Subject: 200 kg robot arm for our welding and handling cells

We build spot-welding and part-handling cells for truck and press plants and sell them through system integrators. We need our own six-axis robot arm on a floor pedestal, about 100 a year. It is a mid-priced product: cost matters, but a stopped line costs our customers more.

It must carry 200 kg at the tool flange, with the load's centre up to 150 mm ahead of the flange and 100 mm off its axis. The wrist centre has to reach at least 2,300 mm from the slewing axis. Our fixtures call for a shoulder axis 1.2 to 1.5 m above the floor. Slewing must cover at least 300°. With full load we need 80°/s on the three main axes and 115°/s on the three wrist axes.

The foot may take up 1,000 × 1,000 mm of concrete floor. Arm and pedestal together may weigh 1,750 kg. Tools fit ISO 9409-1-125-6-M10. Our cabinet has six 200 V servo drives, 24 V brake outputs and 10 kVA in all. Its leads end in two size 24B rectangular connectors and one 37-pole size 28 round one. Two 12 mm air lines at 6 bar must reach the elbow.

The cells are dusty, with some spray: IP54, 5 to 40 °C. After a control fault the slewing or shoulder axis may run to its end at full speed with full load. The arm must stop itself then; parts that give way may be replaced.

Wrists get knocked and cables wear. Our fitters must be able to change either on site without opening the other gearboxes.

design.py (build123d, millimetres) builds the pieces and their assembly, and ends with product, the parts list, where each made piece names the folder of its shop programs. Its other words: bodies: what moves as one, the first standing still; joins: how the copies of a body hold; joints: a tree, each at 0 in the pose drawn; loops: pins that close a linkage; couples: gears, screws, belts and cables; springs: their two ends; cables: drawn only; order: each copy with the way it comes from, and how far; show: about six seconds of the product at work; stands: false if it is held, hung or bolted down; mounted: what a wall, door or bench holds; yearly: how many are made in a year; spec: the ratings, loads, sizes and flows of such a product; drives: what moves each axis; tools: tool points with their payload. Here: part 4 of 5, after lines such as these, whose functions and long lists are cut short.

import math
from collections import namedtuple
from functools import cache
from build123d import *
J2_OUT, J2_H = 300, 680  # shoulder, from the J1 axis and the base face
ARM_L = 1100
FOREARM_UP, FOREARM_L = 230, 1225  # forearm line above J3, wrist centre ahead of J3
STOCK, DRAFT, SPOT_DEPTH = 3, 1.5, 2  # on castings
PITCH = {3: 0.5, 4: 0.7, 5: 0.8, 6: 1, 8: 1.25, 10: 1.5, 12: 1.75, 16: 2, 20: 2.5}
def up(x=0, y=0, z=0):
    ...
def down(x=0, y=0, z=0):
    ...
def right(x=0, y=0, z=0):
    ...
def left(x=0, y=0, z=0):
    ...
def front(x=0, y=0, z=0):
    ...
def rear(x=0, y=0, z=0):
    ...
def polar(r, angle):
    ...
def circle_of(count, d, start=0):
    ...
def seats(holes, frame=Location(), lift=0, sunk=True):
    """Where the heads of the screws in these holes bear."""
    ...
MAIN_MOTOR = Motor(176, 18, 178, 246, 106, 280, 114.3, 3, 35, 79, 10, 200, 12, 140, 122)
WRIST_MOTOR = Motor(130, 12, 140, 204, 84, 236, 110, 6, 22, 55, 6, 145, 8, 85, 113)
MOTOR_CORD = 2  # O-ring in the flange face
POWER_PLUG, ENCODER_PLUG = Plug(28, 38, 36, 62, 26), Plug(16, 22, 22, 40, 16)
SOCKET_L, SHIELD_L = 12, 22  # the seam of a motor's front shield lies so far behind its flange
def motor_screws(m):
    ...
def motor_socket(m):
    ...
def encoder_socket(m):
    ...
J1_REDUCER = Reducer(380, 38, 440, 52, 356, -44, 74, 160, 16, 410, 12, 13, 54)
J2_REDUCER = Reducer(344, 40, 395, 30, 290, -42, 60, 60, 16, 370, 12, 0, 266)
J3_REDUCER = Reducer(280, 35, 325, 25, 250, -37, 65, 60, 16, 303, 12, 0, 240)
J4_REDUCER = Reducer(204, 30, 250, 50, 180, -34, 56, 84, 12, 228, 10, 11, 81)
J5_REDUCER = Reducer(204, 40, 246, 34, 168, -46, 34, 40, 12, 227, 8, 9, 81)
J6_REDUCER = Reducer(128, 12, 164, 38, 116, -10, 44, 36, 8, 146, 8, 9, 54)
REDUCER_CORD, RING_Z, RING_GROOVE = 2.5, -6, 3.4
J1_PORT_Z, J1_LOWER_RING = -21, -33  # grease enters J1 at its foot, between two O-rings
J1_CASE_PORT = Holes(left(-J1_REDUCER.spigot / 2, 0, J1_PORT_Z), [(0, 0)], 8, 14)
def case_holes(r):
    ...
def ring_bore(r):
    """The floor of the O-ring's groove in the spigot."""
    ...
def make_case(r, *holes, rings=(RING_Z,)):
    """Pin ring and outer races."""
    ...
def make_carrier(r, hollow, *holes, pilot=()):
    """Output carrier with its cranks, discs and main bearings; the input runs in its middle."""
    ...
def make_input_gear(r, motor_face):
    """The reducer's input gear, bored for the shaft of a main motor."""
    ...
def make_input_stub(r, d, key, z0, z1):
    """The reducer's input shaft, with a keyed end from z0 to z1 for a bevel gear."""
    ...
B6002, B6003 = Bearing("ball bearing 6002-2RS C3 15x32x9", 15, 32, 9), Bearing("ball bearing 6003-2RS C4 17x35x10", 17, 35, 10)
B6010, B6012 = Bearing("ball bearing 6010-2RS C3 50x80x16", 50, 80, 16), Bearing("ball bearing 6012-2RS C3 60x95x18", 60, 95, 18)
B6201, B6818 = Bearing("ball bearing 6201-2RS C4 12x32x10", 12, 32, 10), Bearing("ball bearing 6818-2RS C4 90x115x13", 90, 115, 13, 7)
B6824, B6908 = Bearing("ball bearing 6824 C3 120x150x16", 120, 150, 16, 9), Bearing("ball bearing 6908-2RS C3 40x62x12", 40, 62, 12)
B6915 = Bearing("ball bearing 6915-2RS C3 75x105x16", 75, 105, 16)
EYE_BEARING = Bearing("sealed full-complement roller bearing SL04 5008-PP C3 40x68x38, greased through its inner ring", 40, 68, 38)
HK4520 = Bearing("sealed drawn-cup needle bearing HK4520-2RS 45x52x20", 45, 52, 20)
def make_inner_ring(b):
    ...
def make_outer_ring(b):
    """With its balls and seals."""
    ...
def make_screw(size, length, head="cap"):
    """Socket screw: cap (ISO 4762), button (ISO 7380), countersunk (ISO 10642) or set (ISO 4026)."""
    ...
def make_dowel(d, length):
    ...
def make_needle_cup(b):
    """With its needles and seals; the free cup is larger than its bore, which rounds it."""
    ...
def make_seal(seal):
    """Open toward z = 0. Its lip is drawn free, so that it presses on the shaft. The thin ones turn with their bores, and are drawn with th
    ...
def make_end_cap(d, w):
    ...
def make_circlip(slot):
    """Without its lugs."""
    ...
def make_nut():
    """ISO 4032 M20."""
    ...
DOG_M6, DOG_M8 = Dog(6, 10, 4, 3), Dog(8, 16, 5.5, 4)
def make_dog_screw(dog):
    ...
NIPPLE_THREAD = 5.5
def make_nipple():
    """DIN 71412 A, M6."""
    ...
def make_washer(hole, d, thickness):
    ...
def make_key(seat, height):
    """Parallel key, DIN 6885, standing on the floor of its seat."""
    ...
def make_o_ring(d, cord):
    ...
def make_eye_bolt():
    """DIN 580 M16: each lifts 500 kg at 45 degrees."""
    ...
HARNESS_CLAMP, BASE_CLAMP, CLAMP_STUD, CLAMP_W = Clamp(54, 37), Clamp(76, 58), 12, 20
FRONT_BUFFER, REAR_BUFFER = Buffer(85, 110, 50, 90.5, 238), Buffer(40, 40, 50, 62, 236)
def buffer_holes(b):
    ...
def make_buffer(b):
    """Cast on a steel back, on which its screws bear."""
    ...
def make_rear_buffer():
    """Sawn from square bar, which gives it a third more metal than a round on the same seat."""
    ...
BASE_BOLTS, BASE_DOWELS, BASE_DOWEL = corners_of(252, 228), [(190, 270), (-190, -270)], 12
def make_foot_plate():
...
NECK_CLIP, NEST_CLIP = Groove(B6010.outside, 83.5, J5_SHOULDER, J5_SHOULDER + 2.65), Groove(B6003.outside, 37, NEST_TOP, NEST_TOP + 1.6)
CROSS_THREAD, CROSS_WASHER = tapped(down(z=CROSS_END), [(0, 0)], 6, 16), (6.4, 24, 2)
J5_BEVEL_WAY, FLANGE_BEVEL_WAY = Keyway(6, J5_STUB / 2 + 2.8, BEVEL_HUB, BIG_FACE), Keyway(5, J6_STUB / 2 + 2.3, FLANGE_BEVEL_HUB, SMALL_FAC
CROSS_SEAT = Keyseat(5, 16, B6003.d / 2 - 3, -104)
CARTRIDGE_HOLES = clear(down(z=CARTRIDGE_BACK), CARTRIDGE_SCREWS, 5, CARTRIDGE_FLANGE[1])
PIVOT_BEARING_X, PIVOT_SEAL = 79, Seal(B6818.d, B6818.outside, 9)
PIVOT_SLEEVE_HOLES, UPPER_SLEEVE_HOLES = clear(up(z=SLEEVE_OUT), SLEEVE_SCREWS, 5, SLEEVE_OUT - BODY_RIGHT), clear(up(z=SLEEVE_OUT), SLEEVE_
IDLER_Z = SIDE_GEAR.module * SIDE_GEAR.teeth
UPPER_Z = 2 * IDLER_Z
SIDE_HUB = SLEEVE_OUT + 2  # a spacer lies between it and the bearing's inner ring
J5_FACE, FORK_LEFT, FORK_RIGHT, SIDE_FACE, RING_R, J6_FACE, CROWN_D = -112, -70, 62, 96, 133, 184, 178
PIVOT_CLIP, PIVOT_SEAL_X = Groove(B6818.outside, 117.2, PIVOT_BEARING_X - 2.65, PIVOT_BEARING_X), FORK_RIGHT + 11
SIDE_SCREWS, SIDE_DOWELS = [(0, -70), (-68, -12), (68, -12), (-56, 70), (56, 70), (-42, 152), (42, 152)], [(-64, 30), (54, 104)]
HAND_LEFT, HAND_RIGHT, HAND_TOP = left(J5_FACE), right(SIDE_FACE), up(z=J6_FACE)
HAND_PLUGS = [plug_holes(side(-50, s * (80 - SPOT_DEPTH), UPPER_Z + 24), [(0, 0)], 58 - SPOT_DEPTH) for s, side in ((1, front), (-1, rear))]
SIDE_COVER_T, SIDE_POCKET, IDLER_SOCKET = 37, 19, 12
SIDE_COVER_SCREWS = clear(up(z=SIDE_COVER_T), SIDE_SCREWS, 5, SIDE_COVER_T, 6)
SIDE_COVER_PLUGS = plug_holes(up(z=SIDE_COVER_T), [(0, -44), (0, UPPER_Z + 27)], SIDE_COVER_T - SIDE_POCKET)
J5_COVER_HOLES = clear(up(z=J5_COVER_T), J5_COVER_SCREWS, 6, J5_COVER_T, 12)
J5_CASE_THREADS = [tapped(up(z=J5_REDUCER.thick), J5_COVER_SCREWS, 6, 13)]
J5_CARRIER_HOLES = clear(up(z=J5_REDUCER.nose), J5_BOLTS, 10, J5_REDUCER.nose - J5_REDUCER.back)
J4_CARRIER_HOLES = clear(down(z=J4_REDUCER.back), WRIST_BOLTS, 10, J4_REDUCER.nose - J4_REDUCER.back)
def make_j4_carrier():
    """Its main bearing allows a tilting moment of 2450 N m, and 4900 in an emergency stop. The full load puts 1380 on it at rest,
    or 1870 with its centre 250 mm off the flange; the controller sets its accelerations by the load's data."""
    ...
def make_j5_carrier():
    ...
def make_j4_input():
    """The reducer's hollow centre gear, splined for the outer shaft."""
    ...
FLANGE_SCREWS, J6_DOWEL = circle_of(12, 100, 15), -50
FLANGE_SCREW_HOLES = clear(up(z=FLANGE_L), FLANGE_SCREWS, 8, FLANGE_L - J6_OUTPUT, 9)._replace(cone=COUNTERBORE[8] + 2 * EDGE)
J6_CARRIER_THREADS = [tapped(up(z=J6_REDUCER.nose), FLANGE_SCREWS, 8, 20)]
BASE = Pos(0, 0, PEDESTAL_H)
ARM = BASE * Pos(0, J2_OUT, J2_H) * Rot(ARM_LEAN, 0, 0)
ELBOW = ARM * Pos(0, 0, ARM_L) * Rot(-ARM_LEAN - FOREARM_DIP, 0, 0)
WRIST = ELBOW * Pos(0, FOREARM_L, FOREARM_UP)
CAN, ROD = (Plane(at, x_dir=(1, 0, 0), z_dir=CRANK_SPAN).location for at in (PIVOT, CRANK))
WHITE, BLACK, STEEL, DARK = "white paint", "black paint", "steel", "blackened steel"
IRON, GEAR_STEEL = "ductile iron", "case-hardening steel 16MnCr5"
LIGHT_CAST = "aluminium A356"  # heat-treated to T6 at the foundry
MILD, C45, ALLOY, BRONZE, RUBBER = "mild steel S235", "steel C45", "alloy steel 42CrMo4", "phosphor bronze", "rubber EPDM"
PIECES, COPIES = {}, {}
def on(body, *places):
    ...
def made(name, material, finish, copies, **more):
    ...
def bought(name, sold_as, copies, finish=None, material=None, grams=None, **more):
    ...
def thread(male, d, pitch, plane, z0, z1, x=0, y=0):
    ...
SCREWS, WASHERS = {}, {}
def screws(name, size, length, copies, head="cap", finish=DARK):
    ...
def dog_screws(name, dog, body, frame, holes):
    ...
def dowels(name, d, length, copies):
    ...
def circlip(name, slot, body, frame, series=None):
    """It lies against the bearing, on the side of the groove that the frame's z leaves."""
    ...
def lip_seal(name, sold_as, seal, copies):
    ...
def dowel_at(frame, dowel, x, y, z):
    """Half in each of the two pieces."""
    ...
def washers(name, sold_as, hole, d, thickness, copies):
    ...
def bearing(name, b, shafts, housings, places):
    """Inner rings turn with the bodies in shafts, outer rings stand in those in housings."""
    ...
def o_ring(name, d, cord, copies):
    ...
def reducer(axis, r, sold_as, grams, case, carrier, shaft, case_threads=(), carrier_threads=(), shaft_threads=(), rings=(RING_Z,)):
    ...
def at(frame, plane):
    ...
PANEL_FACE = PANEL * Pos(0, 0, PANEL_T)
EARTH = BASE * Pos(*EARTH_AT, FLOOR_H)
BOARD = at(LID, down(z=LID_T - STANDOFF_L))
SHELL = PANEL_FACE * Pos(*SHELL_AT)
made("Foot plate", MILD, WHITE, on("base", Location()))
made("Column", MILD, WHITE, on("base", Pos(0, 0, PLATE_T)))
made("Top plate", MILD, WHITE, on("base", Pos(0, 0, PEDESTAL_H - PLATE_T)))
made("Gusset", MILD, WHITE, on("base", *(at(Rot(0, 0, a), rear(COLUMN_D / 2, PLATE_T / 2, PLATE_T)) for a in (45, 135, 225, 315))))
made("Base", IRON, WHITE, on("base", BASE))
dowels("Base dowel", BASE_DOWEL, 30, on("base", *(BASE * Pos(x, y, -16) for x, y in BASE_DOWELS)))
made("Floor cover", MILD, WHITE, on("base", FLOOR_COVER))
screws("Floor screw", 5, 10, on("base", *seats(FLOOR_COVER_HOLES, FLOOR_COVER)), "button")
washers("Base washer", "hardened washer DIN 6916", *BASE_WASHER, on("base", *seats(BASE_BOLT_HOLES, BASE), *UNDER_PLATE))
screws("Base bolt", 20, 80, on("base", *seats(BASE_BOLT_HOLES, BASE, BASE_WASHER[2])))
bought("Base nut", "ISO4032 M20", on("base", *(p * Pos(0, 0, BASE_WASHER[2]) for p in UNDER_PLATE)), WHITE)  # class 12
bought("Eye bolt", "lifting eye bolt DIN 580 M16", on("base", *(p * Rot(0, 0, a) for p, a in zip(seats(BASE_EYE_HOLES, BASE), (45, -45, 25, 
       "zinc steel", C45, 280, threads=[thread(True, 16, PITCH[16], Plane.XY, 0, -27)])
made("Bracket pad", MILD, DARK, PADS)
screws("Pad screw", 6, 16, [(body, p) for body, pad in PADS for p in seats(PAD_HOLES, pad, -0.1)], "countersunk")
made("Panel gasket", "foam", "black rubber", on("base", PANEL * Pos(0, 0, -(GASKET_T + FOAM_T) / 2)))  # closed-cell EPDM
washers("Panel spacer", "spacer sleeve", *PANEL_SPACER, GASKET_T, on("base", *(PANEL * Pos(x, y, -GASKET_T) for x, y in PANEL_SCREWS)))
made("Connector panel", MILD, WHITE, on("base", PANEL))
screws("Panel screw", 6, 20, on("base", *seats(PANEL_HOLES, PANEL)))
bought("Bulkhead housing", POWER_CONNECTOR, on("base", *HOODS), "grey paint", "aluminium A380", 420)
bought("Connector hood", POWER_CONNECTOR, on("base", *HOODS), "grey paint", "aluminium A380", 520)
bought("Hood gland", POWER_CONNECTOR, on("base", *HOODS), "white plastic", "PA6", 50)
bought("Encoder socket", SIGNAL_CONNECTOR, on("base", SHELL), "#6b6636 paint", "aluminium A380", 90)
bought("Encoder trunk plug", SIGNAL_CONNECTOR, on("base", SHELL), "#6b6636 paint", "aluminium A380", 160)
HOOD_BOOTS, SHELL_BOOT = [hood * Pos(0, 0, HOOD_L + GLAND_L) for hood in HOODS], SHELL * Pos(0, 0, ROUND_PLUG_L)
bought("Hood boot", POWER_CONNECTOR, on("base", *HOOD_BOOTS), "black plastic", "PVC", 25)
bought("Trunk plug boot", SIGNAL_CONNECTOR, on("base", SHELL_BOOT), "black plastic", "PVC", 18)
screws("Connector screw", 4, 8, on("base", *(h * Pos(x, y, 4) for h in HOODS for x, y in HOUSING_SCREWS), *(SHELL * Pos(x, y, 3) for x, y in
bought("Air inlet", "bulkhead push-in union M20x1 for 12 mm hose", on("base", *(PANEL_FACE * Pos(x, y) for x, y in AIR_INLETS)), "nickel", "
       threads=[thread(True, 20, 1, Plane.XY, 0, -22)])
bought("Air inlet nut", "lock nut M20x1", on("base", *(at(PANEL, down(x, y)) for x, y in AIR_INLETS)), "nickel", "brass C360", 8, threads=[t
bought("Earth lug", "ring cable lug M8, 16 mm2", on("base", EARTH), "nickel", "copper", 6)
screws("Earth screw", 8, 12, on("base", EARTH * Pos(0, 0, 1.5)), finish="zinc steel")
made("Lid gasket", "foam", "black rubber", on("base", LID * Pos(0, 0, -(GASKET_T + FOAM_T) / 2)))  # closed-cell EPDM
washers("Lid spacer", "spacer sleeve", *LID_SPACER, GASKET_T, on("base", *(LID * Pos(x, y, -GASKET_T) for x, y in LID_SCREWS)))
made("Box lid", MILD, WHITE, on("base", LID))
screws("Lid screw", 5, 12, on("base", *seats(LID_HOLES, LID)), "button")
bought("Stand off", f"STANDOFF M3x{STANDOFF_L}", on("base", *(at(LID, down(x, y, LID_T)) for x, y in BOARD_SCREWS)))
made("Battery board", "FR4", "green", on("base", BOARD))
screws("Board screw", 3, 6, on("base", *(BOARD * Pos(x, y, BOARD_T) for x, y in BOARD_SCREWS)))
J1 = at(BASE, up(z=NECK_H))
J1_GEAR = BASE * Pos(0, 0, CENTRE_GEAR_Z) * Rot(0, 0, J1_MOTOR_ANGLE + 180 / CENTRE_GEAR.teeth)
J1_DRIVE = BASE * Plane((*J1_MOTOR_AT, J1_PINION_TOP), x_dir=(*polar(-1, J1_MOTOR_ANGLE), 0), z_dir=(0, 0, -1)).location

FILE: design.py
GUARD, STOP, BRACKET = BASE * Pos(0, 0, GUARD_Z), at(BASE, STOP_SEAT), at(BASE, up(*BRACKET_AT, DECK_H))
reducer("J1", J1_REDUCER, "hollow cycloidal reducer RV-320C class, 54:1, 3136 Nm", (24000, 50000, 5500), ("base", J1), ("turret", J1),
        ("centre gear", J1_GEAR * Pos(0, 0, NECK_H - CENTRE_GEAR_Z)), (), J1_CARRIER_THREADS, J1_INPUT_THREADS, (RING_Z, J1_LOWER_RING))
screws("J1 case screw", 12, 60, on("base", *seats(case_holes(J1_REDUCER), J1)))
made("Guard tube", MILD, DARK, on("turret", GUARD))
screws("Guard screw", 6, 16, on("turret", *seats(GUARD_HOLES, GUARD)))
lip_seal("Guard seal", "radial shaft seal", GUARD_SEAL, on("turret", BASE * Pos(0, 0, CHAMBER_TOP + B6824.width + 1)))
bought("Guard bush", f"cable protection bush for a {GUARD_BORE} mm bore", on("turret", GUARD), "black plastic", "PA6", 60)
made("Harness seal", RUBBER, "black rubber", on("turret", BASE * Pos(0, 0, GUARD_TOP - CLAMP_W)))
made("Centre gear", GEAR_STEEL, STEEL, on("centre gear", J1_GEAR))

screws("Centre gear screw", 8, 30, on("centre gear", *seats(CENTRE_GEAR_HOLES, J1_GEAR)))
bearing("Centre bearing", B6824, ["centre gear"], ["turret"], [BASE * Pos(0, 0, CHAMBER_TOP)])
made("Turret", IRON, WHITE, on("turret", BASE))
washers("Turret washer", "hardened serrated lock washer", *TURRET_WASHER, on("turret", *seats(TURRET_BOLT_HOLES, BASE)))
screws("Turret bolt", 16, 110, on("turret", *seats(TURRET_BOLT_HOLES, BASE, TURRET_WASHER[2])))
made("J1 pinion", GEAR_STEEL, STEEL, on("J1 rotor", J1_DRIVE))
screws("J1 set screw", 8, 12, on("J1 rotor", *seats(J1_PINION_SET, J1_DRIVE)), "set")
bearing("Pinion bearing", B6012, ["J1 rotor"], ["turret"], [BASE * Pos(*J1_MOTOR_AT, PINION_BEARING_Z)])
made("Stop pin", ALLOY, DARK, on("turret", STOP))
screws("Stop screw", 8, 35, on("turret", *seats(STOP_SCREW_HOLE, BASE)))
made("Stop post", ALLOY, WHITE, on("base", at(BASE, POST)))
dog_screws("Post lock screw", DOG_M8, "base", at(BASE, POST), [POST_LOCK])
made("Cable bracket", MILD, "zinc steel", on("turret", BRACKET))
screws("Bracket screw", 8, 16, on("turret", *seats(BRACKET_HOLES, BRACKET)))
bought("Buffer", "urethane buffer {}x{}x{}, 95 Shore A, on a steel back".format(*FRONT_BUFFER), on("turret", at(BASE, BUFFERS[FRONT_BUFFER])), "black rubber", "TPU", 840)
made("Rear buffer", "aluminium 1050-H14", "aluminium", on("turret", at(BASE, BUFFERS[REAR_BUFFER])))
screws("Buffer screw", 6, 16, on("turret", *(p for b, seat in BUFFERS.items() for p in seats(buffer_holes(b), at(BASE, seat)))))

# J2, the lower arm and J3
J2, J3 = at(BASE, SHOULDER_RIGHT), at(ELBOW, ELBOW_FACE)
COVERS = [at(ARM, face) for face in HUB_FACES]
reducer("J2", J2_REDUCER, "cycloidal reducer RV-550E class, 266:1, 5390 Nm", (22000, 50000, 2400), ("turret", J2), ("lower arm", at(ARM, right(J2_FACE))), ("J2 rotor", J2),
        (), output_threads(J2_REDUCER))
reducer("J3", J3_REDUCER, "cycloidal reducer RV-500N class, 240:1, 4900 Nm", (12000, 38000, 2300), ("elbow", J3), ("lower arm", at(ARM, right(J3_FACE, 0, ARM_L))), ("J3 rotor", J3),
        (), output_threads(J3_REDUCER))
screws("J2 case screw", 12, 50, on("turret", *seats(case_holes(J2_REDUCER), J2)))
screws("J3 case screw", 12, 45, on("elbow", *seats(case_holes(J3_REDUCER), J3)))
made("Lower arm", IRON, WHITE, on("lower arm", ARM))
dowels("Carrier dowel", *MAIN_DOWEL, on("turret", dowel_at(BASE, MAIN_DOWEL, *TURRET_DOWEL, CARRIER_TOP))
       + on("lower arm", *(dowel_at(at(ARM, right(z=z)), MAIN_DOWEL, *ARM_DOWEL, x) for x, z in ((J2_OUTPUT, 0), (J3_OUTPUT, ARM_L)))))
screws("Shoulder bolt", 16, 60, on("lower arm", *seats(ARM_BOLT_HOLES[0], ARM)))
screws("Elbow bolt", 16, 50, on("lower arm", *seats(ARM_BOLT_HOLES[1], ARM)))
made("Hub cover", MILD, WHITE, on("lower arm", *COVERS))
screws("Hub cover screw", 6, 12, on("lower arm", *(p for cover in COVERS for p in seats(COVER_HOLES, cover))), "button")

# balancer
TRUNNIONS, CRANK_END = [at(BASE, ear) for ear in EARS], at(ARM, CRANK_FACE)
made("Balancer can", IRON, WHITE, on("can", CAN))
made("Can cap", C45, WHITE, on("can", CAN))
screws("Cap screw", 8, 25, on("can", *seats(CAP_HOLES, CAN)))
made("Can lid", C45, WHITE, on("can", CAN))
screws("Can lid screw", 6, 20, on("can", *seats(CAN_LID_HOLES, CAN, -0.1)), "countersunk", WHITE)
screws("Jack plug", 12, 12, on("can", *seats(CAN_HOLES[2], CAN)), "set")
bought("Rod bush", "self-lubricating flanged bush 50x60x40, bronze with graphite plugs", on("can", CAN), "bronze", BRONZE, 350)
lip_seal("Rod wiper", "metal-cased rod wiper", WIPER, on("can", at(CAN, down(z=CAP_NOSE))))
made("Guide rod", "hardened shaft steel", STEEL, on("can", CAN))
made("Trunnion bush", BRONZE, "bronze", on("can", *(at(CAN, boss) for boss in CAN_BOSSES)))
made("Trunnion", ALLOY, DARK, on("turret", *TRUNNIONS))
screws("Trunnion screw", 8, 25, on("turret", *(p for t in TRUNNIONS for p in seats(TRUNNION_HOLES, t, -0.1))), "countersunk")
o_ring("Trunnion ring", JOURNAL_RING.d, JOURNAL_CORD, on("turret", *(t * Pos(0, 0, (JOURNAL_RING.z0 + JOURNAL_RING.z1) / 2) for t in TRUNNIONS)))
made("Balancer rod", C45, "chrome", on("rod", ROD),
     threads=[thread(True, *ROD_THREAD, Plane.XY, PISTON_BACK, PISTON_TOP - 5), thread(False, *EYE_THREAD, Plane.XY, SOCKET_END, EYE_PILOT_END - 1)])
made("Piston", C45, DARK, on("rod", ROD), threads=[thread(False, *ROD_THREAD, Plane.XY, PISTON_BACK, PISTON_TOP)])
dog_screws("Piston lock screw", DOG_M8, "rod", ROD, ROD_LOCKS)
bought("Guide bush", "self-lubricating bush 30x36x40, bronze with graphite plugs", on("rod", ROD), "bronze", BRONZE, 100)
made("Rod eye", C45, DARK, on("rod", ROD), threads=[thread(True, *EYE_THREAD, Plane.XY, EYE_END, EYE_RELIEF_END)])
dog_screws("Eye lock screw", DOG_M6, "rod", ROD, EYE_LOCKS)
bearing("Eye bearing", EYE_BEARING, ["lower arm"], ["rod"], [at(ROD, right(-EYE_BEARING.width / 2))])
washers("Eye spacer", "spacer sleeve", *EYE_SPACER, on("lower arm", at(ROD, left(-EYE_BEARING.width / 2))))
made("Crank pin", ALLOY, DARK, on("lower arm", CRANK_END))
screws("Crank pin screw", 6, 16, on("lower arm", *seats(CRANK_PIN_HOLES, CRANK_END)))
bought("Grease nipple", "grease nipple DIN 71412 A M6", on("turret", *(t * Pos(0, 0, TRUNNION_T) for t in TRUNNIONS)) + on("lower arm", CRANK_END * Pos(0, 0, CRANK_PIN_T)),
       DARK, C45, 3, threads=[thread(True, 6, PITCH[6], Plane.XY, 0, -NIPPLE_THREAD)])
SPRING_NAMES = ["Outer spring", "Middle spring", "Inner spring", "Core spring"]
SPRING_FEET = [ROD * Pos(0, 0, PISTON_SEAT + SPRING_STEP * k) for k in range(len(SPRINGS))]
for name, foot in zip(SPRING_NAMES, SPRING_FEET):
    made(name, "spring steel", DARK, on("can", foot))  # 60Si2Mn, coiled hot, peened and preset, with ground ends, every second one left-handed

# elbow, gearbox and forearm
DRIVE_LINE, MOTOR_PLATE, FOREARM = at(ELBOW, front(z=FOREARM_UP)), at(ELBOW, GEARBOX_BACK), at(ELBOW, GEARBOX_FRONT)
PINION_LINES = {axis: ELBOW * Plane((x, 0, FOREARM_UP + z), x_dir=(-x, 0, -z), z_dir=(0, 1, 0)).location for axis, (x, z) in WRIST_MOTORS.items()}
made("Elbow housing", IRON, WHITE, on("elbow", ELBOW))
made("Motor plate", "aluminium 6061-T6", WHITE, on("elbow", MOTOR_PLATE))
screws("Motor plate screw", 8, 25, on("elbow", *seats(MOTOR_PLATE_SCREWS, MOTOR_PLATE)))
dowels("Motor plate dowel", 8, 20, on("elbow", *(MOTOR_PLATE * Pos(x, y, -10) for x, y in PLATE_DOWELS)))
MANIFOLD = at(ELBOW, MANIFOLD_SEAT)
bought("Air manifold", "air manifold with two through ports, push-in for 12 mm hose", on("elbow", MANIFOLD), "black anodised aluminium", "aluminium 6061-T6", 100)
screws("Manifold screw", 5, 55, on("elbow", *(MANIFOLD * Pos(x, y, MANIFOLD_L) for x, y in MANIFOLD_SCREWS)))
made("Forearm", LIGHT_CAST, WHITE, on("elbow", FOREARM))
washers("Forearm washer", "hardened washer DIN 7349", *FOREARM_WASHER, on("elbow", *seats(FOREARM_ROOT_HOLES, FOREARM)))
screws("Forearm screw", 10, 45, on("elbow", *seats(FOREARM_ROOT_HOLES, FOREARM, FOREARM_WASHER[2])))
for axis, shaft in (("J4", "outer shaft"), ("J5", "middle shaft"), ("J6", "inner shaft")):
    made(f"{axis} pinion", GEAR_STEEL, STEEL, on(f"{axis} rotor", PINION_LINES[axis]))
    made(f"{axis} wheel", GEAR_STEEL, STEEL, on(shaft, DRIVE_LINE))
    made(shaft.capitalize(), C45, STEEL, on(shaft, DRIVE_LINE))
screws("Pinion set screw", 6, 10, [(f"{axis} rotor", seats(PINION_SET, line, -1)[0]) for axis, line in PINION_LINES.items()], "set")
bought("Shaft key", "parallel key DIN 6885-3 8x5x18", [(body, at(DRIVE_LINE, right(s.floor, 0, s.z))) for body, s in (("middle shaft", MIDDLE_SEAT), ("inner shaft", INNER_SEAT))], STEEL, C45, 5)
washers("J5 wheel spacer", "spacer sleeve", 40.1, 47, MIDDLE_BEARING_Y - J5_HUB_END, on("middle shaft", DRIVE_LINE * Pos(0, 0, J5_HUB_END)))
circlip("Outer shaft circlip", J4_WHEEL_CLIP, "outer shaft", at(DRIVE_LINE, up(z=J4_WHEEL_CLIP.z0)))
circlip("Middle shaft circlip", MIDDLE_CLIP, "outer shaft", at(DRIVE_LINE, down(z=MIDDLE_CLIP.z1)))
bought("Steady bearing", HK4520.name, on("outer shaft", DRIVE_LINE * Pos(0, 0, OUTER_END - HK4520.width)), STEEL, "bearing steel 100Cr6", 54)
lip_seal("J4 seal", "radial shaft seal", J4_SEAL, on("elbow", at(FOREARM, down(z=BULKHEAD_Z))))
lip_seal("Forearm seal", "radial shaft seal", FOREARM_SEAL, on("elbow", FOREARM * Pos(0, 0, ROOT_SEAL_Z)))
lip_seal("Middle shaft seal", "thin radial shaft seal G", MIDDLE_SEAL, on("outer shaft", DRIVE_LINE * Pos(0, 0, WHEEL_SPLINE.z0)))
lip_seal("Inner shaft seal", "thin radial shaft seal G", INNER_SEAL, on("middle shaft", DRIVE_LINE * Pos(0, 0, MIDDLE_START)))
bearing("Outer shaft bearing", B6915, ["outer shaft"], ["elbow"], [DRIVE_LINE * Pos(0, 0, J4_BEARING_Y)])
bearing("Middle shaft bearing", B6908, ["middle shaft"], ["outer shaft"], [DRIVE_LINE * Pos(0, 0, MIDDLE_BEARING_Y)])
bearing("Inner shaft bearing", B6002, ["inner shaft"], ["elbow"], [DRIVE_LINE * Pos(0, 0, INNER_BEARING_Y)])
circlip("Inner shaft circlip", INNER_CLIP, "elbow", at(MOTOR_PLATE, up(z=INNER_CLIP.z0)))
washers("Inner shaft washer", "shaft end washer", *INNER_WASHER, on("inner shaft", at(DRIVE_LINE, down(z=INNER_BEARING_Y))))
screws("Inner shaft screw", 6, 12, on("inner shaft", at(DRIVE_LINE, down(z=INNER_BEARING_Y - INNER_WASHER[2]))), "button")
bought("End cap", "sealing end cap VK {}x{} NBR".format(*END_CAP), on("elbow", MOTOR_PLATE * Pos(0, 0, MOTOR_PLATE_T - END_CAP[1])), "black rubber", "rubber NBR", 8)

# wrist
J4, J5, J6, NECK = DRIVE_LINE * Pos(0, 0, FOREARM_END), at(WRIST, HAND_LEFT), at(WRIST, HAND_TOP), at(WRIST, front())
SIDE_COVER, J5_LID = at(WRIST, HAND_RIGHT), J5 * Pos(0, 0, J5_REDUCER.thick)


def across(z, way, first_tooth=(0, 0, 1), x=0):
    """A frame on a cross shaft of the wrist, z along x or against it."""
    return WRIST * Plane((x, 0, z), x_dir=first_tooth, z_dir=(way, 0, 0)).location


CROSS_SHAFTS = (("cross shaft", 0), ("upper shaft", UPPER_Z))
reducer("J4", J4_REDUCER, "hollow cycloidal reducer RV-100C class, 81:1, 980 Nm", (7500, 10500, 1500), ("elbow", J4), ("wrist", J4), ("outer shaft", J4))
reducer("J5", J5_REDUCER, "cycloidal reducer RV-110E class, 81:1, 1078 Nm", (6500, 10200, 700), ("hand", J5), ("wrist", J5), ("J5 input", across(0, -1, x=J5_FACE)), J5_CASE_THREADS)
reducer("J6", J6_REDUCER, "cycloidal reducer RV-60F class, 54:1, 560 Nm", (3000, 3600, 400), ("hand", J6), ("flange", J6), ("J6 input", J6 * Rot(0, 0, 90)), (), J6_CARRIER_THREADS)
screws("J4 case screw", 10, 60, on("elbow", *seats(case_holes(J4_REDUCER), J4)))
screws("J5 case screw", 8, 40, on("hand", *seats(case_holes(J5_REDUCER), J5)))
screws("J6 case screw", 8, 45, on("hand", *seats(case_holes(J6_REDUCER), J6)))
screws("Wrist bolt", 10, 110, on("wrist", *seats(J4_CARRIER_HOLES, J4)))
screws("Bend bolt", 10, 100, on("wrist", *seats(J5_CARRIER_HOLES, J5)))
made("Wrist body", LIGHT_CAST, WHITE, on("wrist", WRIST))
made("Bevel cartridge", C45, STEEL, on("wrist", NECK))
screws("Cartridge screw", 5, 20, on("wrist", *seats(CARTRIDGE_HOLES, NECK)))
made("J5 coupling", ALLOY, STEEL, on("middle shaft", NECK))
made("J6 coupling", ALLOY, STEEL, on("inner shaft", NECK))
circlip("Neck circlip", NECK_CLIP, "wrist", at(NECK, up(z=NECK_CLIP.z0)))
circlip("Bevel circlip", NEST_CLIP, "middle shaft", at(NECK, up(z=NEST_CLIP.z0)))
dowels("Wrist dowel", *WRIST_DOWEL, on("elbow", dowel_at(FOREARM, WRIST_DOWEL, 0, FOREARM_DOWEL, 0))
       + on("wrist", dowel_at(J4, WRIST_DOWEL, 0, J4_DOWEL, J4_REDUCER.nose), dowel_at(J5, WRIST_DOWEL, 0, J5_DOWEL, J5_REDUCER.back))
       + on("flange", dowel_at(J6, WRIST_DOWEL, 0, J6_DOWEL, J6_REDUCER.nose)))
made("J5 bevel pinion", GEAR_STEEL, STEEL, on("middle shaft", NECK))
made("J6 bevel pinion", GEAR_STEEL, STEEL, on("inner shaft", NECK))
made("J5 bevel", GEAR_STEEL, STEEL, on("J5 input", across(0, 1)))
made("Cross bevel", GEAR_STEEL, STEEL, [(body, across(z, -1)) for body, z in CROSS_SHAFTS])
made("Side gear", GEAR_STEEL, STEEL, [(body, across(z, 1)) for body, z in CROSS_SHAFTS])
bought("Side gear key", "parallel key DIN 6885 5x5x16", [(body, at(across(z, -1), right(CROSS_SEAT.floor, 0, CROSS_SEAT.z))) for body, z in CROSS_SHAFTS], STEEL, C45, 3)
washers("Cross spacer", "spacer sleeve", 17.1, 22, BEVEL_SPACER_L,
        [(body, across(z, 1, x=SLEEVE_IN + B6003.width)) for body, z in CROSS_SHAFTS] + on("inner shaft", NECK * Pos(0, 0, J6_COLLAR + B6003.width)))
washers("Bevel spacer", "spacer sleeve", 31, B6003.outside - 0.1, BEVEL_SPACER_L, on("middle shaft", NECK * Pos(0, 0, J6_COLLAR + B6003.width)))
washers("Side gear spacer", "spacer sleeve", 17.1, 22, SIDE_HUB - SLEEVE_OUT, [(body, across(z, 1, x=SLEEVE_OUT)) for body, z in CROSS_SHAFTS])
washers("Side gear washer", "shaft end washer", *CROSS_WASHER, [(body, across(z, 1, x=SPUR_X[1])) for body, z in CROSS_SHAFTS])
screws("Side gear screw", 6, 16, [(body, across(z, 1, x=SPUR_X[1] + CROSS_WASHER[2])) for body, z in CROSS_SHAFTS], "button")
made("Idler", GEAR_STEEL, STEEL, on("idler", across(IDLER_Z, 1, (0, 1, 0))))
made("Flange bevel", GEAR_STEEL, STEEL, on("J6 input", at(WRIST, down(z=UPPER_Z)) * Rot(0, 0, -90)))
bearing("Neck bearing", B6010, ["middle shaft"] * 2, ["wrist"] * 2, [NECK * Pos(0, 0, J5_SHOULDER - k * B6010.width) for k in (1, 2)])
bearing("Bevel bearing", B6003, ["inner shaft"] * 2 + ["cross shaft"] * 2 + ["upper shaft"] * 2, ["middle shaft"] * 2 + ["wrist"] * 2 + ["hand"] * 2,
        [NECK * Pos(0, 0, z) for z in (NEST_TOP - B6003.width, J6_COLLAR)] + [across(z, 1, x=x) for _, z in CROSS_SHAFTS for x in (SLEEVE_IN, SLEEVE_OUT - B6003.width)])
bearing("Pivot bearing", B6818, ["wrist"], ["hand"], [across(0, 1, x=PIVOT_BEARING_X)])
circlip("Pivot circlip", PIVOT_CLIP, "hand", at(WRIST, left(PIVOT_CLIP.z1)), "SB")  # narrow, to bear on the thin outer ring only
lip_seal("Pivot seal", "radial shaft seal", PIVOT_SEAL, on("hand", at(WRIST, left(PIVOT_SEAL_X))))
bearing("Idler bearing", B6201, ["hand"], ["idler"], [across(IDLER_Z, 1, x=SPUR_X[1] - B6201.width)])
made("Idler pin", ALLOY, STEEL, on("hand", across(IDLER_Z, 1)))
washers("Idler shim", "shim ring DIN 988", 12.1, 18, SIDE_FACE + SIDE_POCKET - SPUR_X[1], on("hand", across(IDLER_Z, 1, x=SPUR_X[1])))
washers("Neck shim", "shim ring DIN 988", 50.1, 62, SHIM, on("middle shaft", NECK * Pos(0, 0, J5_SHOULDER)))
washers("Bevel shim", "shim ring DIN 988", 17.1, 24, SHIM, on("inner shaft", NECK * Pos(0, 0, NEST_TOP)) + [(body, across(z, -1, x=SLEEVE_IN)) for body, z in CROSS_SHAFTS])
made("Pivot sleeve", C45, STEEL, on("wrist", at(WRIST, right())))
made("Upper sleeve", C45, STEEL, on("hand", at(WRIST, right(z=UPPER_Z))))
screws("Pivot sleeve screw", 5, 45, on("wrist", *seats(PIVOT_SLEEVE_HOLES, at(WRIST, right()))))
screws("Upper sleeve screw", 5, 16, on("hand", *seats(UPPER_SLEEVE_HOLES, at(WRIST, right(z=UPPER_Z)))))
made("Bending housing", LIGHT_CAST, WHITE, on("hand", WRIST))
made("Side cover", "aluminium 6061-T6", WHITE, on("hand", SIDE_COVER))
screws("Side cover screw", 5, 40, on("hand", *seats(SIDE_COVER_SCREWS, SIDE_COVER)))
dowels("Side cover dowel", 5, 14, on("hand", *(SIDE_COVER * Pos(x, y, -7) for x, y in SIDE_DOWELS)))
made("J5 cover", "aluminium 6061-T6", WHITE, on("hand", J5_LID))
screws("J5 cover screw", 6, 20, on("hand", *seats(J5_COVER_HOLES, J5_LID)))
made("Tool flange", C45, DARK, on("flange", WRIST))
screws("Flange screw", 8, 30, on("flange", *seats(FLANGE_SCREW_HOLES, WRIST)))

# grease plugs, and what holds the harness
PLUGGED = [("turret", BASE, TURRET_PLUGS), ("elbow", ELBOW, ELBOW_PLUGS), ("wrist", WRIST, WRIST_PLUGS), ("hand", SIDE_COVER, [SIDE_COVER_PLUGS]), ("base", BASE, [BASE_PLUG])]
PAINTED_OVER = [("elbow", FOREARM, FOREARM_PLUGS), ("hand", WRIST, HAND_PLUGS)]
for name, finish, plugged in (("Grease plug", DARK, PLUGGED), ("Wrist grease plug", WHITE, PAINTED_OVER)):
    bought(name, "screw plug DIN 908 M12x1.5", [(body, p) for body, frame, groups in plugged for h in groups for p in seats(h, frame)],
           finish, C45, 12, threads=[thread(True, 12, BASE_PLUG.fine, Plane.XY, 0, -12)])
FLOOR_CLAMP = Plane((*BASE_CLAMP_AT, FLOOR_H), x_dir=(0, 1, 0), z_dir=(0, 0, 1))
for name, clamp, copies in (("Base clamp", BASE_CLAMP, on("base", at(BASE, FLOOR_CLAMP)) + on("turret", at(BASE, DECK_CLAMP))),
                            ("Harness clamp", HARNESS_CLAMP, on("turret", *(at(BASE, p) for p in TURRET_CLAMPS)) + on("lower arm", *(at(ARM, p) for p in ARM_CLAMPS)))):
    bought(name, f"hinged pipe clamp for {clamp.bore} mm with a closing screw, on an M8 stud", copies, "zinc steel", MILD, 2 * clamp.bore, threads=[thread(True, 8, PITCH[8], Plane.XY, 0, -CLAMP_STUD)])
bought("Grommet", f"split cable grommet for a {GROMMET_D} mm hole", on("elbow", at(ELBOW, HARNESS_HOLE)), "black rubber", RUBBER, 35)

# motors: the body that carries each, its frame, its rotor's frame, and how far its two plugs are turned
LEFT_MOTOR = dict(x_dir=(0, 0, 1), z_dir=(0, 1, 0))
MOTORS = {"J1": ("turret", BASE * Plane((*J1_MOTOR_AT, J1_MOTOR_H), x_dir=(-1, 0, 0), z_dir=(0, 0, -1)).location, J1_DRIVE * Pos(0, 0, J1_PINION_TOP - J1_MOTOR_H), 25, 60),
          "J2": ("turret", *[at(BASE, right(0, J2_OUT, J2_H))] * 2, 90, 90),
          "J3": ("elbow", *[at(ELBOW, right(J3_MOTOR_X))] * 2, 0, -60)}
for axis, turns in (("J4", (105, 100)), ("J5", (50, 55)), ("J6", (180, 180))):
    x, z = WRIST_MOTORS[axis]
    frame = Plane((x, PLATE_Y, FOREARM_UP + z), **LEFT_MOTOR) if x < 0 else front(x, PLATE_Y, FOREARM_UP + z)
    MOTORS[axis] = ("elbow", at(ELBOW, frame), PINION_LINES[axis] * Pos(0, 0, PLATE_Y), *turns)
MOTOR_SIZES = {"Main": (MAIN_MOTOR, ("J1", "J2", "J3"), "AC servo motor 200 V 5 kW, 24 Nm, 75 Nm peak, 4000 rpm, with 24 V brake, thermal protector and absolute encoder", (14000, 5200, 4200, 600), 35),
               "Wrist": (WRIST_MOTOR, ("J4", "J5", "J6"), "AC servo motor 200 V 2 kW, 9.5 Nm, 30 Nm peak, 5000 rpm, with 24 V brake, thermal protector and absolute encoder", (5900, 1900, 1800, 400), 30)}
PLUGS = {}
for size, (m, axes, sold_as, grams, screw_length) in MOTOR_SIZES.items():
    frames = [MOTORS[axis][:2] for axis in axes]
    bought(f"{size} stator", sold_as, frames, BLACK, "electrical steel M270-35A", grams[0], threads=[thread(True, POWER_PLUG.thread, 1.5, motor_socket(m), 2, SOCKET_L)])
    bought(f"{size} rotor", sold_as, [(f"{axis} rotor", MOTORS[axis][2]) for axis in axes], STEEL, C45, grams[1])
    bought(f"{size} brake", sold_as, frames, BLACK, MILD, grams[2], threads=[thread(True, ENCODER_PLUG.thread, 1, encoder_socket(m), 2, SOCKET_L)])
    bought(f"{size} encoder", sold_as, frames, "black plastic", "PBT-GF30", grams[3])
    o_ring(f"{size} motor ring", m.ring + 0.6, MOTOR_CORD, [(body, frame * Pos(0, 0, -0.4 * MOTOR_CORD)) for body, frame in frames])
    screws(f"{size} motor screw", m.screw, screw_length, [(body, at(frame, down(x, y, -m.flange))) for body, frame in frames for x, y in motor_screws(m)])
    for axis in axes:
        body, frame, _, power_turn, encoder_turn = MOTORS[axis]
        PLUGS[axis] = (body, at(frame, motor_socket(m)) * Rot(0, 0, power_turn), at(frame, encoder_socket(m)) * Rot(0, 0, encoder_turn))
bought("Power plug", "right-angle motor plug M28, 4 poles 46 A and 2 for the brake", [(body, power) for body, power, _ in PLUGS.values()], "#2c2e28 paint", "aluminium A380", 150,
       threads=[thread(False, POWER_PLUG.thread, 1.5, Plane.XY, 2, SOCKET_L)])
bought("Encoder plug", "right-angle encoder plug M16, 10 poles", [(body, signal) for body, _, signal in PLUGS.values()], "#2c2e28 paint", "aluminium A380", 45,
       threads=[thread(False, ENCODER_PLUG.thread, 1, Plane.XY, 2, SOCKET_L)])


# ================================================================ harness
# The cabinet (380 V three-phase, 10 kVA, with a 200 V transformer) holds fuses, drives, brake supply and stop circuit; it is not part of the arm,
# which works behind an interlocked fence.
#   Motor power  six 200 V drives in the cabinet -> two size 24B connectors (40 A a pole) -> one lead to each motor's power plug:
#                J1, J2, J3: 4 x 6 mm2, 26 A rated, 83 A peak for 3 s; J4, J5, J6: 4 x 2.5 mm2, 11 A rated, 37 A peak
#   Brakes       24 V DC, 6 A, from the cabinet's brake relays -> the same connectors -> one pair (1 A) in each motor lead
#   Encoders     5 V DC, 1 A, from the drives -> the round connector -> one lead of 4 pairs to each encoder plug (data, supply, backup, thermal switch)
#   Backup       3.6 V, 0.2 mA, from two lithium cells behind diodes and 100 ohms on the battery board -> the round connector's insert -> the backup pair of each encoder lead
#   Earth        the cabinet's earth bar -> both connectors -> a lug on the base, and the fourth core of each motor lead
#   Stop         emergency stops, gate and enabling switch open two contactors in series in the cabinet, which cut the drives and drop the brakes
#   Air          6 bar, two 12 mm hoses from the inlets to the manifold on the elbow
GREY, BLUE = "#a9adb0 rubber", "#2f7fc8 plastic"
FRAMES = {"base": BASE, "turret": BASE, "lower arm": ARM, "elbow": ELBOW}


def spot(frame, x=0, y=0, z=0):
    return (frame * Pos(x, y, z)).position


def way(frame, x, y, z):
    return (spot(frame, x, y, z) - frame.position).normalized()


def headings(points):
    """The direction of a smooth line at each of its points."""
    steps = [b - a for a, b in zip(points, points[1:])]
    return [steps[0].normalized(), *((a.normalized() * b.length + b.normalized() * a.length).normalized() for a, b in zip(steps, steps[1:])), steps[-1].normalized()]


def held(seat, clamp=HARNESS_CLAMP, sense=1):
    """The middle of a clamp, and the way that the bundle runs through it."""
    return Plane(seat.offset(clamp.out).origin, z_dir=seat.x_dir * sense)


# The trunk: body, point on it, and where the hoses lie in the bundle if that matters. For J1 it lies in a slack coil in the base and rises through the guard tube:
# 1.2 m are free between the clamp on the floor and the seal, so it twists 145 degrees a metre. The clamp on the deck turns it, and spares the seal.
# It hangs free between its clamps in a loop beside J2 and another beside J3
COIL = [(168, 242, 70), (154, 200, 52), (160, 160, 46), (168, 115, 46), (178, 68, 48), (172, 14, 42), (152, -9, 46), (109, -38, 78), (72, -59, 114), (15, -89, 183)]  # radius, angle, height
BASE_RUN = [("base", held(FLOOR_CLAMP, BASE_CLAMP), None), *(("base", (*polar(r, angle), z), None) for r, angle, z in COIL), ("base", (0, 0, 260), None)]

TRUNK = [*BASE_RUN, ("turret", up(z=GUARD_TOP - CLAMP_W / 2), (1, 0, 0)), ("turret", held(DECK_CLAMP, BASE_CLAMP), (1, 0, 0)),
         ("turret", (-20, -8, 535), (1, 0.8, 0)), ("turret", (-45, -26, 625), (0, 1, 0)),
         ("turret", (-47, -40, 715), (-1, 1, 0)), ("turret", (-47, -100, 778), (-1, 0, 1.5)), ("turret", (-47, -168, 748), (-1, -1, 1)), ("turret", (-50, -222, 672), (-1, -1.5, 1)),
         ("turret", held(TURRET_CLAMPS[0], sense=-1), (-1, -1.5, 1)), ("turret", (-44, -316, 494), (-1, -2, 1.5)), ("turret", (15, -342, 444), (0, -1, 1.5)),
         ("turret", (130, -342, 432), (0, -1, 1.5)), ("turret", (285, -334, 430), (0, -1, 1.5)), ("turret", (376, -270, 438), None), ("turret", held(TURRET_CLAMPS[1]), None),
         ("turret", (388, -20, 442), None), ("turret", (392, 150, 470), None), ("turret", (378, 285, 560), None), ("lower arm", (352, 24, 20), None),
         ("lower arm", (340, 16, 140), None), ("lower arm", held(ARM_CLAMPS[0]), None), ("lower arm", (326, 17, 310), None), ("lower arm", (285, 18, 378), None),
         ("lower arm", (238, 12, 480), None), ("lower arm", (225, 0, 590), None), ("lower arm", (238, -8, 690), None), ("lower arm", (285, -12, 785), None),
         ("lower arm", (324, -14, 845), None), ("lower arm", held(ARM_CLAMPS[1]), None), ("lower arm", (348, -10, 1020), None),
         ("elbow", (360, 55, 45), None), ("elbow", (345, 170, 118), None), ("elbow", (278, 265, 128), None), ("elbow", (190, 325, 90), None), ("elbow", (108, 338, 52), None),
         ("elbow", (58, 305, 34), None), ("elbow", rear(*HARNESS_HOLE.offset(-6).origin), None), ("elbow", (46, 190, 8), None),
         ("elbow", (30, 158, -74), (0, 1, -1)), ("elbow", (32, 112, -122), (-0.5, 1, -1)), ("elbow", (38, 52, -178), (-0.5, 0.5, -1)), ("elbow", (50, -26, -198), (0, 0, -1)),
         ("elbow", (70, -110, -168), (0, -0.5, -1)), ("elbow", (90, -178, -100), (0.3, -1, -0.6)), ("elbow", (95, -212, -10), (0.3, -1, 0)), ("elbow", (90, -206, 72), (0.3, -1, 0.5))]


AT_SEAL, LAST = len(BASE_RUN), len(TRUNK) - 1
GRIPS = [k for k, (_, place, _) in enumerate(TRUNK) if isinstance(place, Plane)]  # where it passes a rubber disc


def trunk_frames():
    """x points to the hoses; it is carried along from the seal, both ways."""
    points = [spot(FRAMES[body], *(p.origin if k in GRIPS else p)) for k, (body, p, _) in enumerate(TRUNK)]
    smooth, frames = headings(points), {}
    for run in (range(AT_SEAL, -1, -1), range(AT_SEAL, LAST + 1)):
        for k in run:
            body, place, hoses = TRUNK[k]
            heading = way(FRAMES[body], *place.z_dir) if k in GRIPS else smooth[k]
            side = way(FRAMES[body], *hoses) if hoses else side
            side = (side - heading * side.dot(heading)).normalized()
            frames[k] = (body, Plane(points[k], x_dir=side, z_dir=heading).location)
    return [frames[k] for k in range(LAST + 1)]


TRUNK_FRAMES = trunk_frames()
for name, grips in (("Base insert", (0, AT_SEAL + 1)), ("Harness insert", GRIPS[3:])):
    made(name, RUBBER, "black rubber", [(body, frame * Pos(0, 0, -CLAMP_W / 2)) for body, frame in (TRUNK_FRAMES[k] for k in grips)])


def lead(passage, finish, start, leaves, tail, end):
    """One cable: from its connector along the trunk, straight through its hole in each rubber disc, then on its own to its plug."""
    d, *place = passage
    along = [(body, spot(frame, *polar(*place), z), way(frame, 0, 0, 1))
             for k, (body, frame) in enumerate(TRUNK_FRAMES[:leaves + 1]) for z in ((-CLAMP_W / 2, CLAMP_W / 2) if k in GRIPS else (0,))]
    free = [spot(FRAMES[end[0]], *p) for p in tail]
    ways = headings([along[-1][1], *free, end[1]])[1:-1]
    return cable(d, finish, [start, *along, *((end[0], p, w) for p, w in zip(free, ways)), end])


def tie(k, outermost):
    """A tie drawn round these leads at a point of the trunk."""
    body, frame = TRUNK_FRAMES[k]
    return cable(3, "white plastic", [(body, spot(frame, *polar(r + d / 2 + 1.5, angle)), way(frame, *polar(1, angle + 90), 0)) for d, r, angle in (*outermost, outermost[0])])


def cable(d, finish, stations):
    return {"d": d, "finish": finish, "through": [[body, [round(v, 1) for v in p], [round(v, 3) for v in w]] for body, p, w in stations]}


def from_panel(x, y, depth):
    return "base", spot(PANEL_FACE, x, y, -depth), Vector(0, 1, 0)


def into_plug(axis, k):
    body, frame, p = PLUGS[axis][0], PLUGS[axis][k], (POWER_PLUG, ENCODER_PLUG)[k - 1]
    return body, spot(frame, 0, p.length, p.reach), way(frame, 0, -1, 0)


def to_floor(d, boot, x):
    """A cable to the cabinet, from its boot as far as the floor."""
    tip, end = boot.position, boot * Pos(0, -BOOT_R) * Rot(BOOT_ANGLE, 0, 0) * Pos(0, BOOT_R)
    return cable(d, GREY, [("base", end.position, way(end, 0, 0, 1)), ("base", tip + Vector(0, -80, -110), Vector(0, 0, -1)), ("base", Vector(x, tip.Y - 50, 330), Vector(0, 0, -1)),
                           ("base", Vector(x, tip.Y - 210, d / 2), Vector(0, -1, 0)), ("base", Vector(x, tip.Y - 330, d / 2), Vector(0, -1, 0))])


# the last trunk point of each lead, and its own way on
POWER_LEADS = {"J1": (AT_SEAL + 7, [(-66, -232, 580), (-92, -205, 518)]), "J2": (AT_SEAL + 1, [(-18, 46, 508), (-82, 84, 500), (-136, 150, 508)]),
               "J3": (LAST - 7, [(62, 104, -112), (76, 44, -124)]),
               "J4": (LAST, [(40, -170, 100), (-20, -132, 60), (-100, -112, 32), (-168, -60, 40)]),
               "J5": (LAST, [(36, -182, 90), (-24, -142, 50), (-104, -122, 22), (-185, -66, 26), (-200, 30, 75), (-180, 98, 165)]),
               "J6": (LAST, [(72, -160, 150), (68, -95, 186)])}
ENCODER_LEADS = {"J1": (AT_SEAL + 4, [(-82, -120, 752)]), "J2": (AT_SEAL + 1, [(0, 48, 516), (-70, 70, 520), (-130, 104, 470), (-200, 170, 500)]),
                 "J3": (LAST - 5, [(0, 40, -185), (-60, 70, -140)]),
                 "J4": (LAST, [(42, -186, 112), (-18, -150, 72), (-95, -126, 52), (-148, -84, 72)]),
                 "J5": (LAST, [(38, -192, 100), (-22, -154, 58), (-100, -134, 36), (-166, -72, 62), (-172, -10, 140), (-160, -2, 220)]),
                 "J6": (LAST, [(72, -180, 150), (68, -145, 205)])}
CABLES = [lead(POWER_WAYS[axis], GREY, from_panel(HOUSINGS[k // 3][0], HOUSINGS[0][1] + 30 * (k % 3 - 1), 20), leaves, tail, into_plug(axis, 1))
          for k, (axis, (leaves, tail)) in enumerate(POWER_LEADS.items())]
CABLES += [lead(ENCODER_WAYS[axis], GREY, from_panel(SHELL_AT[0] + u, SHELL_AT[1] + v, 16), leaves, tail, into_plug(axis, 2))
           for (u, v), (axis, (leaves, tail)) in zip(circle_of(6, 26), ENCODER_LEADS.items())]
CABLES += [lead(passage, BLUE, from_panel(x, y, 22), LAST, [(port_x, -158, 138)], ("elbow", spot(MANIFOLD, -MANIFOLD_W / 2, 0, J3_MOTOR_X - STOCK - port_x), way(ELBOW, 0, 1, 0)))
           for (x, y), passage, port_x in zip(AIR_INLETS, HOSE_WAYS, MANIFOLD_PORTS)]
CABLES += [cable(3, "red plastic", [("base", spot(BOARD, *BOARD_PLUG, BOARD_T + 7), way(BOARD, 0, 0, 1)), ("base", spot(SHELL, z=-16), Vector(0, -1, 0))])]
CABLES += [cable(4, "#b5c22a plastic", [from_panel(x, y - 45, 20), ("base", spot(EARTH, -26, 0, 4.2), Vector(1, 0, 0))]) for x, y in HOUSINGS]
CABLES += [to_floor(24, boot, x) for boot, (x, _) in zip(HOOD_BOOTS, HOUSINGS)] + [to_floor(20, SHELL_BOOT, SHELL_AT[0])]
OUTERMOST = [HOSE_WAYS[0], POWER_WAYS["J4"], ENCODER_WAYS["J4"], ENCODER_WAYS["J5"], POWER_WAYS["J6"], HOSE_WAYS[1]]
CABLES += [tie(k, OUTERMOST) for k in (*range(AT_SEAL + 9, AT_SEAL + 13), LAST - 4, LAST - 1)]
CABLES += [tie(k, [*OUTERMOST[:3], POWER_WAYS["J1"], *OUTERMOST[3:]]) for k in (AT_SEAL + 5, AT_SEAL + 7)]  # these hold J1's power lead too


def placed(name, piece):
    return [place * piece for _, place in COPIES[name]]


if __name__ == "__main__":
    assembly = Compound(children=[
        *placed("Foot plate", make_foot_plate()),  # Foot plate
        *placed("Column", make_column()),  # Column
        *placed("Top plate", make_top_plate()),  # Top plate
        *placed("Gusset", make_gusset()),  # Gusset
        *placed("Base", make_base()),  # Base
        *placed("Base dowel", make_dowel(BASE_DOWEL, 30)),  # Base dowel
        *placed("Floor cover", make_floor_cover()),  # Floor cover
        *placed("Floor screw", make_screw(*SCREWS["Floor screw"])),  # Floor screw
        *placed("Base washer", make_washer(*WASHERS["Base washer"])),  # Base washer
        *placed("Base bolt", make_screw(*SCREWS["Base bolt"])),  # Base bolt
        *placed("Base nut", make_nut()),  # Base nut
        *placed("Eye bolt", make_eye_bolt()),  # Eye bolt
        *placed("Bracket pad", make_bracket_pad()),  # Bracket pad
        *placed("Pad screw", make_screw(*SCREWS["Pad screw"])),  # Pad screw
        *placed("Panel gasket", make_panel_gasket()),  # Panel gasket
        *placed("Panel spacer", make_washer(*WASHERS["Panel spacer"])),  # Panel spacer
        *placed("Connector panel", make_connector_panel()),  # Connector panel
        *placed("Panel screw", make_screw(*SCREWS["Panel screw"])),  # Panel screw
        *placed("Bulkhead housing", make_bulkhead_housing()),  # Bulkhead housing
        *placed("Connector hood", make_hood()),  # Connector hood
        *placed("Hood gland", make_gland()),  # Hood gland
        *placed("Encoder socket", make_round_socket()),  # Encoder socket
        *placed("Encoder trunk plug", make_round_plug()),  # Encoder trunk plug
        *placed("Hood boot", make_boot(30)),  # Hood boot
        *placed("Trunk plug boot", make_boot(25)),  # Trunk plug boot
        *placed("Connector screw", make_screw(*SCREWS["Connector screw"])),  # Connector screw
        *placed("Air inlet", make_air_inlet()),  # Air inlet
        *placed("Air inlet nut", make_air_nut()),  # Air inlet nut
        *placed("Earth lug", make_earth_lug()),  # Earth lug
        *placed("Earth screw", make_screw(*SCREWS["Earth screw"])),  # Earth screw
        *placed("Lid gasket", make_lid_gasket()),  # Lid gasket
        *placed("Lid spacer", make_washer(*WASHERS["Lid spacer"])),  # Lid spacer
        *placed("Box lid", make_box_lid()),  # Box lid
        *placed("Lid screw", make_screw(*SCREWS["Lid screw"])),  # Lid screw
        *placed("Stand off", make_standoff()),  # Stand off
        *placed("Battery board", make_battery_board()),  # Battery board
        *placed("Board screw", make_screw(*SCREWS["Board screw"])),  # Board screw
        *placed("J1 reducer case", make_case(J1_REDUCER, J1_CASE_PORT, rings=(RING_Z, J1_LOWER_RING))),  # J1 reducer case
        *placed("J1 reducer carrier", make_j1_carrier()),  # J1 reducer carrier
        *placed("J1 reducer input", make_j1_input()),  # J1 reducer input
        *placed("J1 reducer ring", make_o_ring(ring_bore(J1_REDUCER), REDUCER_CORD)),  # J1 reducer ring
        *placed("J1 case screw", make_screw(*SCREWS["J1 case screw"])),  # J1 case screw
        *placed("Guard tube", make_guard_tube()),  # Guard tube
        *placed("Guard screw", make_screw(*SCREWS["Guard screw"])),  # Guard screw
        *placed("Guard seal", make_seal(GUARD_SEAL)),  # Guard seal
        *placed("Guard bush", make_guard_bush()),  # Guard bush
        *placed("Harness seal", make_harness_seal()),  # Harness seal
        *placed("Centre gear", make_centre_gear()),  # Centre gear
        *placed("Centre gear screw", make_screw(*SCREWS["Centre gear screw"])),  # Centre gear screw
        *placed("Centre bearing inner", make_inner_ring(B6824)),  # Centre bearing inner
        *placed("Centre bearing outer", make_outer_ring(B6824)),  # Centre bearing outer
        *placed("Turret", make_turret()),  # Turret
        *placed("Turret washer", make_washer(*WASHERS["Turret washer"])),  # Turret washer
        *placed("Turret bolt", make_screw(*SCREWS["Turret bolt"])),  # Turret bolt
        *placed("J1 pinion", make_j1_pinion()),  # J1 pinion
        *placed("J1 set screw", make_screw(*SCREWS["J1 set screw"])),  # J1 set screw
        *placed("Pinion bearing inner", make_inner_ring(B6012)),  # Pinion bearing inner
        *placed("Pinion bearing outer", make_outer_ring(B6012)),  # Pinion bearing outer
        *placed("Stop pin", make_stop_pin()),  # Stop pin
        *placed("Stop screw", make_screw(*SCREWS["Stop screw"])),  # Stop screw
        *placed("Stop post", make_stop_post()),  # Stop post
        *placed("Post lock screw", make_dog_screw(DOG_M8)),  # Post lock screw
        *placed("Cable bracket", make_cable_bracket()),  # Cable bracket
        *placed("Bracket screw", make_screw(*SCREWS["Bracket screw"])),  # Bracket screw
        *placed("Buffer", make_buffer(FRONT_BUFFER)),  # Buffer
        *placed("Rear buffer", make_rear_buffer()),  # Rear buffer
        *placed("Buffer screw", make_screw(*SCREWS["Buffer screw"])),  # Buffer screw
        *placed("J2 reducer case", make_case(J2_REDUCER)),  # J2 reducer case
        *placed("J2 reducer carrier", make_arm_carrier(J2_REDUCER)),  # J2 reducer carrier
        *placed("J2 reducer input", make_input_gear(J2_REDUCER, J2_FACE)),  # J2 reducer input
        *placed("J2 reducer ring", make_o_ring(ring_bore(J2_REDUCER), REDUCER_CORD)),  # J2 reducer ring
        *placed("J3 reducer case", make_case(J3_REDUCER)),  # J3 reducer case
        *placed("J3 reducer carrier", make_arm_carrier(J3_REDUCER)),  # J3 reducer carrier
        *placed("J3 reducer input", make_input_gear(J3_REDUCER, J3_FACE - J3_MOTOR_X)),  # J3 reducer input
        *placed("J3 reducer ring", make_o_ring(ring_bore(J3_REDUCER), REDUCER_CORD)),  # J3 reducer ring
        *placed("J2 case screw", make_screw(*SCREWS["J2 case screw"])),  # J2 case screw
        *placed("J3 case screw", make_screw(*SCREWS["J3 case screw"])),  # J3 case screw
        *placed("Lower arm", make_lower_arm()),  # Lower arm
        *placed("Carrier dowel", make_dowel(*MAIN_DOWEL)),  # Carrier dowel
        *placed("Shoulder bolt", make_screw(*SCREWS["Shoulder bolt"])),  # Shoulder bolt
        *placed("Elbow bolt", make_screw(*SCREWS["Elbow bolt"])),  # Elbow bolt

        *placed("Hub cover", make_hub_cover()),  # Hub cover
        *placed("Hub cover screw", make_screw(*SCREWS["Hub cover screw"])),  # Hub cover screw
        *placed("Balancer can", make_can()),  # Balancer can
        *placed("Can cap", make_can_cap()),  # Can cap
        *placed("Cap screw", make_screw(*SCREWS["Cap screw"])),  # Cap screw
        *placed("Can lid", make_can_lid()),  # Can lid
        *placed("Can lid screw", make_screw(*SCREWS["Can lid screw"])),  # Can lid screw
        *placed("Jack plug", make_screw(*SCREWS["Jack plug"])),  # Jack plug
        *placed("Rod bush", make_rod_bush()),  # Rod bush
        *placed("Rod wiper", make_seal(WIPER)),  # Rod wiper
        *placed("Guide rod", make_guide_rod()),  # Guide rod
        *placed("Trunnion bush", make_trunnion_bush()),  # Trunnion bush
        *placed("Trunnion", make_trunnion()),  # Trunnion
        *placed("Trunnion screw", make_screw(*SCREWS["Trunnion screw"])),  # Trunnion screw
        *placed("Trunnion ring", make_o_ring(JOURNAL_RING.d, JOURNAL_CORD)),  # Trunnion ring
        *placed("Balancer rod", make_balancer_rod()),  # Balancer rod
        *placed("Piston", make_piston()),  # Piston
        *placed("Piston lock screw", make_dog_screw(DOG_M8)),  # Piston lock screw
        *placed("Guide bush", make_guide_bush()),  # Guide bush
        *placed("Rod eye", make_rod_eye()),  # Rod eye
        *placed("Eye lock screw", make_dog_screw(DOG_M6)),  # Eye lock screw
        *placed("Eye bearing inner", make_inner_ring(EYE_BEARING)),  # Eye bearing inner
        *placed("Eye bearing outer", make_outer_ring(EYE_BEARING)),  # Eye bearing outer
        *placed("Eye spacer", make_washer(*WASHERS["Eye spacer"])),  # Eye spacer
        *placed("Crank pin", make_crank_pin()),  # Crank pin
        *placed("Crank pin screw", make_screw(*SCREWS["Crank pin screw"])),  # Crank pin screw
        *placed("Grease nipple", make_nipple()),  # Grease nipple
        *placed("Outer spring", make_spring(0)),  # Outer spring
        *placed("Middle spring", make_spring(1)),  # Middle spring
        *placed("Inner spring", make_spring(2)),  # Inner spring
        *placed("Core spring", make_spring(3)),  # Core spring
        *placed("Elbow housing", make_elbow_housing()),  # Elbow housing
        *placed("Motor plate", make_motor_plate()),  # Motor plate
        *placed("Motor plate screw", make_screw(*SCREWS["Motor plate screw"])),  # Motor plate screw
        *placed("Motor plate dowel", make_dowel(8, 20)),  # Motor plate dowel
        *placed("Air manifold", make_manifold()),  # Air manifold
        *placed("Manifold screw", make_screw(*SCREWS["Manifold screw"])),  # Manifold screw
        *placed("Forearm", make_forearm()),  # Forearm
        *placed("Forearm seal", make_seal(FOREARM_SEAL)),  # Forearm seal
        *placed("Forearm washer", make_washer(*WASHERS["Forearm washer"])),  # Forearm washer
        *placed("Forearm screw", make_screw(*SCREWS["Forearm screw"])),  # Forearm screw
        *placed("J4 pinion", make_wrist_pinion("J4")),  # J4 pinion
        *placed("J4 wheel", make_j4_wheel()),  # J4 wheel
        *placed("Outer shaft", make_outer_shaft()),  # Outer shaft
        *placed("J5 pinion", make_wrist_pinion("J5")),  # J5 pinion
        *placed("J5 wheel", make_j5_wheel()),  # J5 wheel
        *placed("Middle shaft", make_middle_shaft()),  # Middle shaft
        *placed("J6 pinion", make_wrist_pinion("J6")),  # J6 pinion
        *placed("J6 wheel", make_j6_wheel()),  # J6 wheel
        *placed("Inner shaft", make_inner_shaft()),  # Inner shaft
        *placed("Pinion set screw", make_screw(*SCREWS["Pinion set screw"])),  # Pinion set screw
        *placed("Shaft key", make_key(INNER_SEAT, 5)),  # Shaft key
        *placed("J5 wheel spacer", make_washer(*WASHERS["J5 wheel spacer"])),  # J5 wheel spacer
        *placed("Outer shaft circlip", make_circlip(J4_WHEEL_CLIP)),  # Outer shaft circlip
        *placed("Middle shaft circlip", make_circlip(MIDDLE_CLIP)),  # Middle shaft circlip
        *placed("Steady bearing", make_needle_cup(HK4520)),  # Steady bearing
        *placed("J4 seal", make_seal(J4_SEAL)),  # J4 seal
        *placed("Middle shaft seal", make_seal(MIDDLE_SEAL)),  # Middle shaft seal
        *placed("Inner shaft seal", make_seal(INNER_SEAL)),  # Inner shaft seal
        *placed("Outer shaft bearing inner", make_inner_ring(B6915)),  # Outer shaft bearing inner
        *placed("Outer shaft bearing outer", make_outer_ring(B6915)),  # Outer shaft bearing outer
        *placed("Middle shaft bearing inner", make_inner_ring(B6908)),  # Middle shaft bearing inner
        *placed("Middle shaft bearing outer", make_outer_ring(B6908)),  # Middle shaft bearing outer
        *placed("Inner shaft bearing inner", make_inner_ring(B6002)),  # Inner shaft bearing inner
        *placed("Inner shaft bearing outer", make_outer_ring(B6002)),  # Inner shaft bearing outer
        *placed("Inner shaft circlip", make_circlip(INNER_CLIP)),  # Inner shaft circlip
        *placed("Inner shaft washer", make_washer(*WASHERS["Inner shaft washer"])),  # Inner shaft washer
        *placed("Inner shaft screw", make_screw(*SCREWS["Inner shaft screw"])),  # Inner shaft screw
        *placed("End cap", make_end_cap(*END_CAP)),  # End cap
        *placed("J4 reducer case", make_case(J4_REDUCER)),  # J4 reducer case
        *placed("J4 reducer carrier", make_j4_carrier()),  # J4 reducer carrier
        *placed("J4 reducer input", make_j4_input()),  # J4 reducer input
        *placed("J4 reducer ring", make_o_ring(ring_bore(J4_REDUCER), REDUCER_CORD)),  # J4 reducer ring
        *placed("J5 reducer case", make_case(J5_REDUCER, *J5_CASE_THREADS)),  # J5 reducer case
        *placed("J5 reducer carrier", make_j5_carrier()),  # J5 reducer carrier
        *placed("J5 reducer input", make_input_stub(J5_REDUCER, J5_STUB, J5_BEVEL_WAY.w, J5_FACE - BIG_FACE + 1, J5_FACE - BEVEL_HUB)),  # J5 reducer input
        *placed("J5 reducer ring", make_o_ring(ring_bore(J5_REDUCER), REDUCER_CORD)),  # J5 reducer ring
        *placed("J6 reducer case", make_case(J6_REDUCER)),  # J6 reducer case
        *placed("J6 reducer carrier", make_carrier(J6_REDUCER, None, *J6_CARRIER_THREADS, dowel_hole(up(0, J6_DOWEL, J6_REDUCER.nose), WRIST_DOWEL))),  # J6 reducer carrier
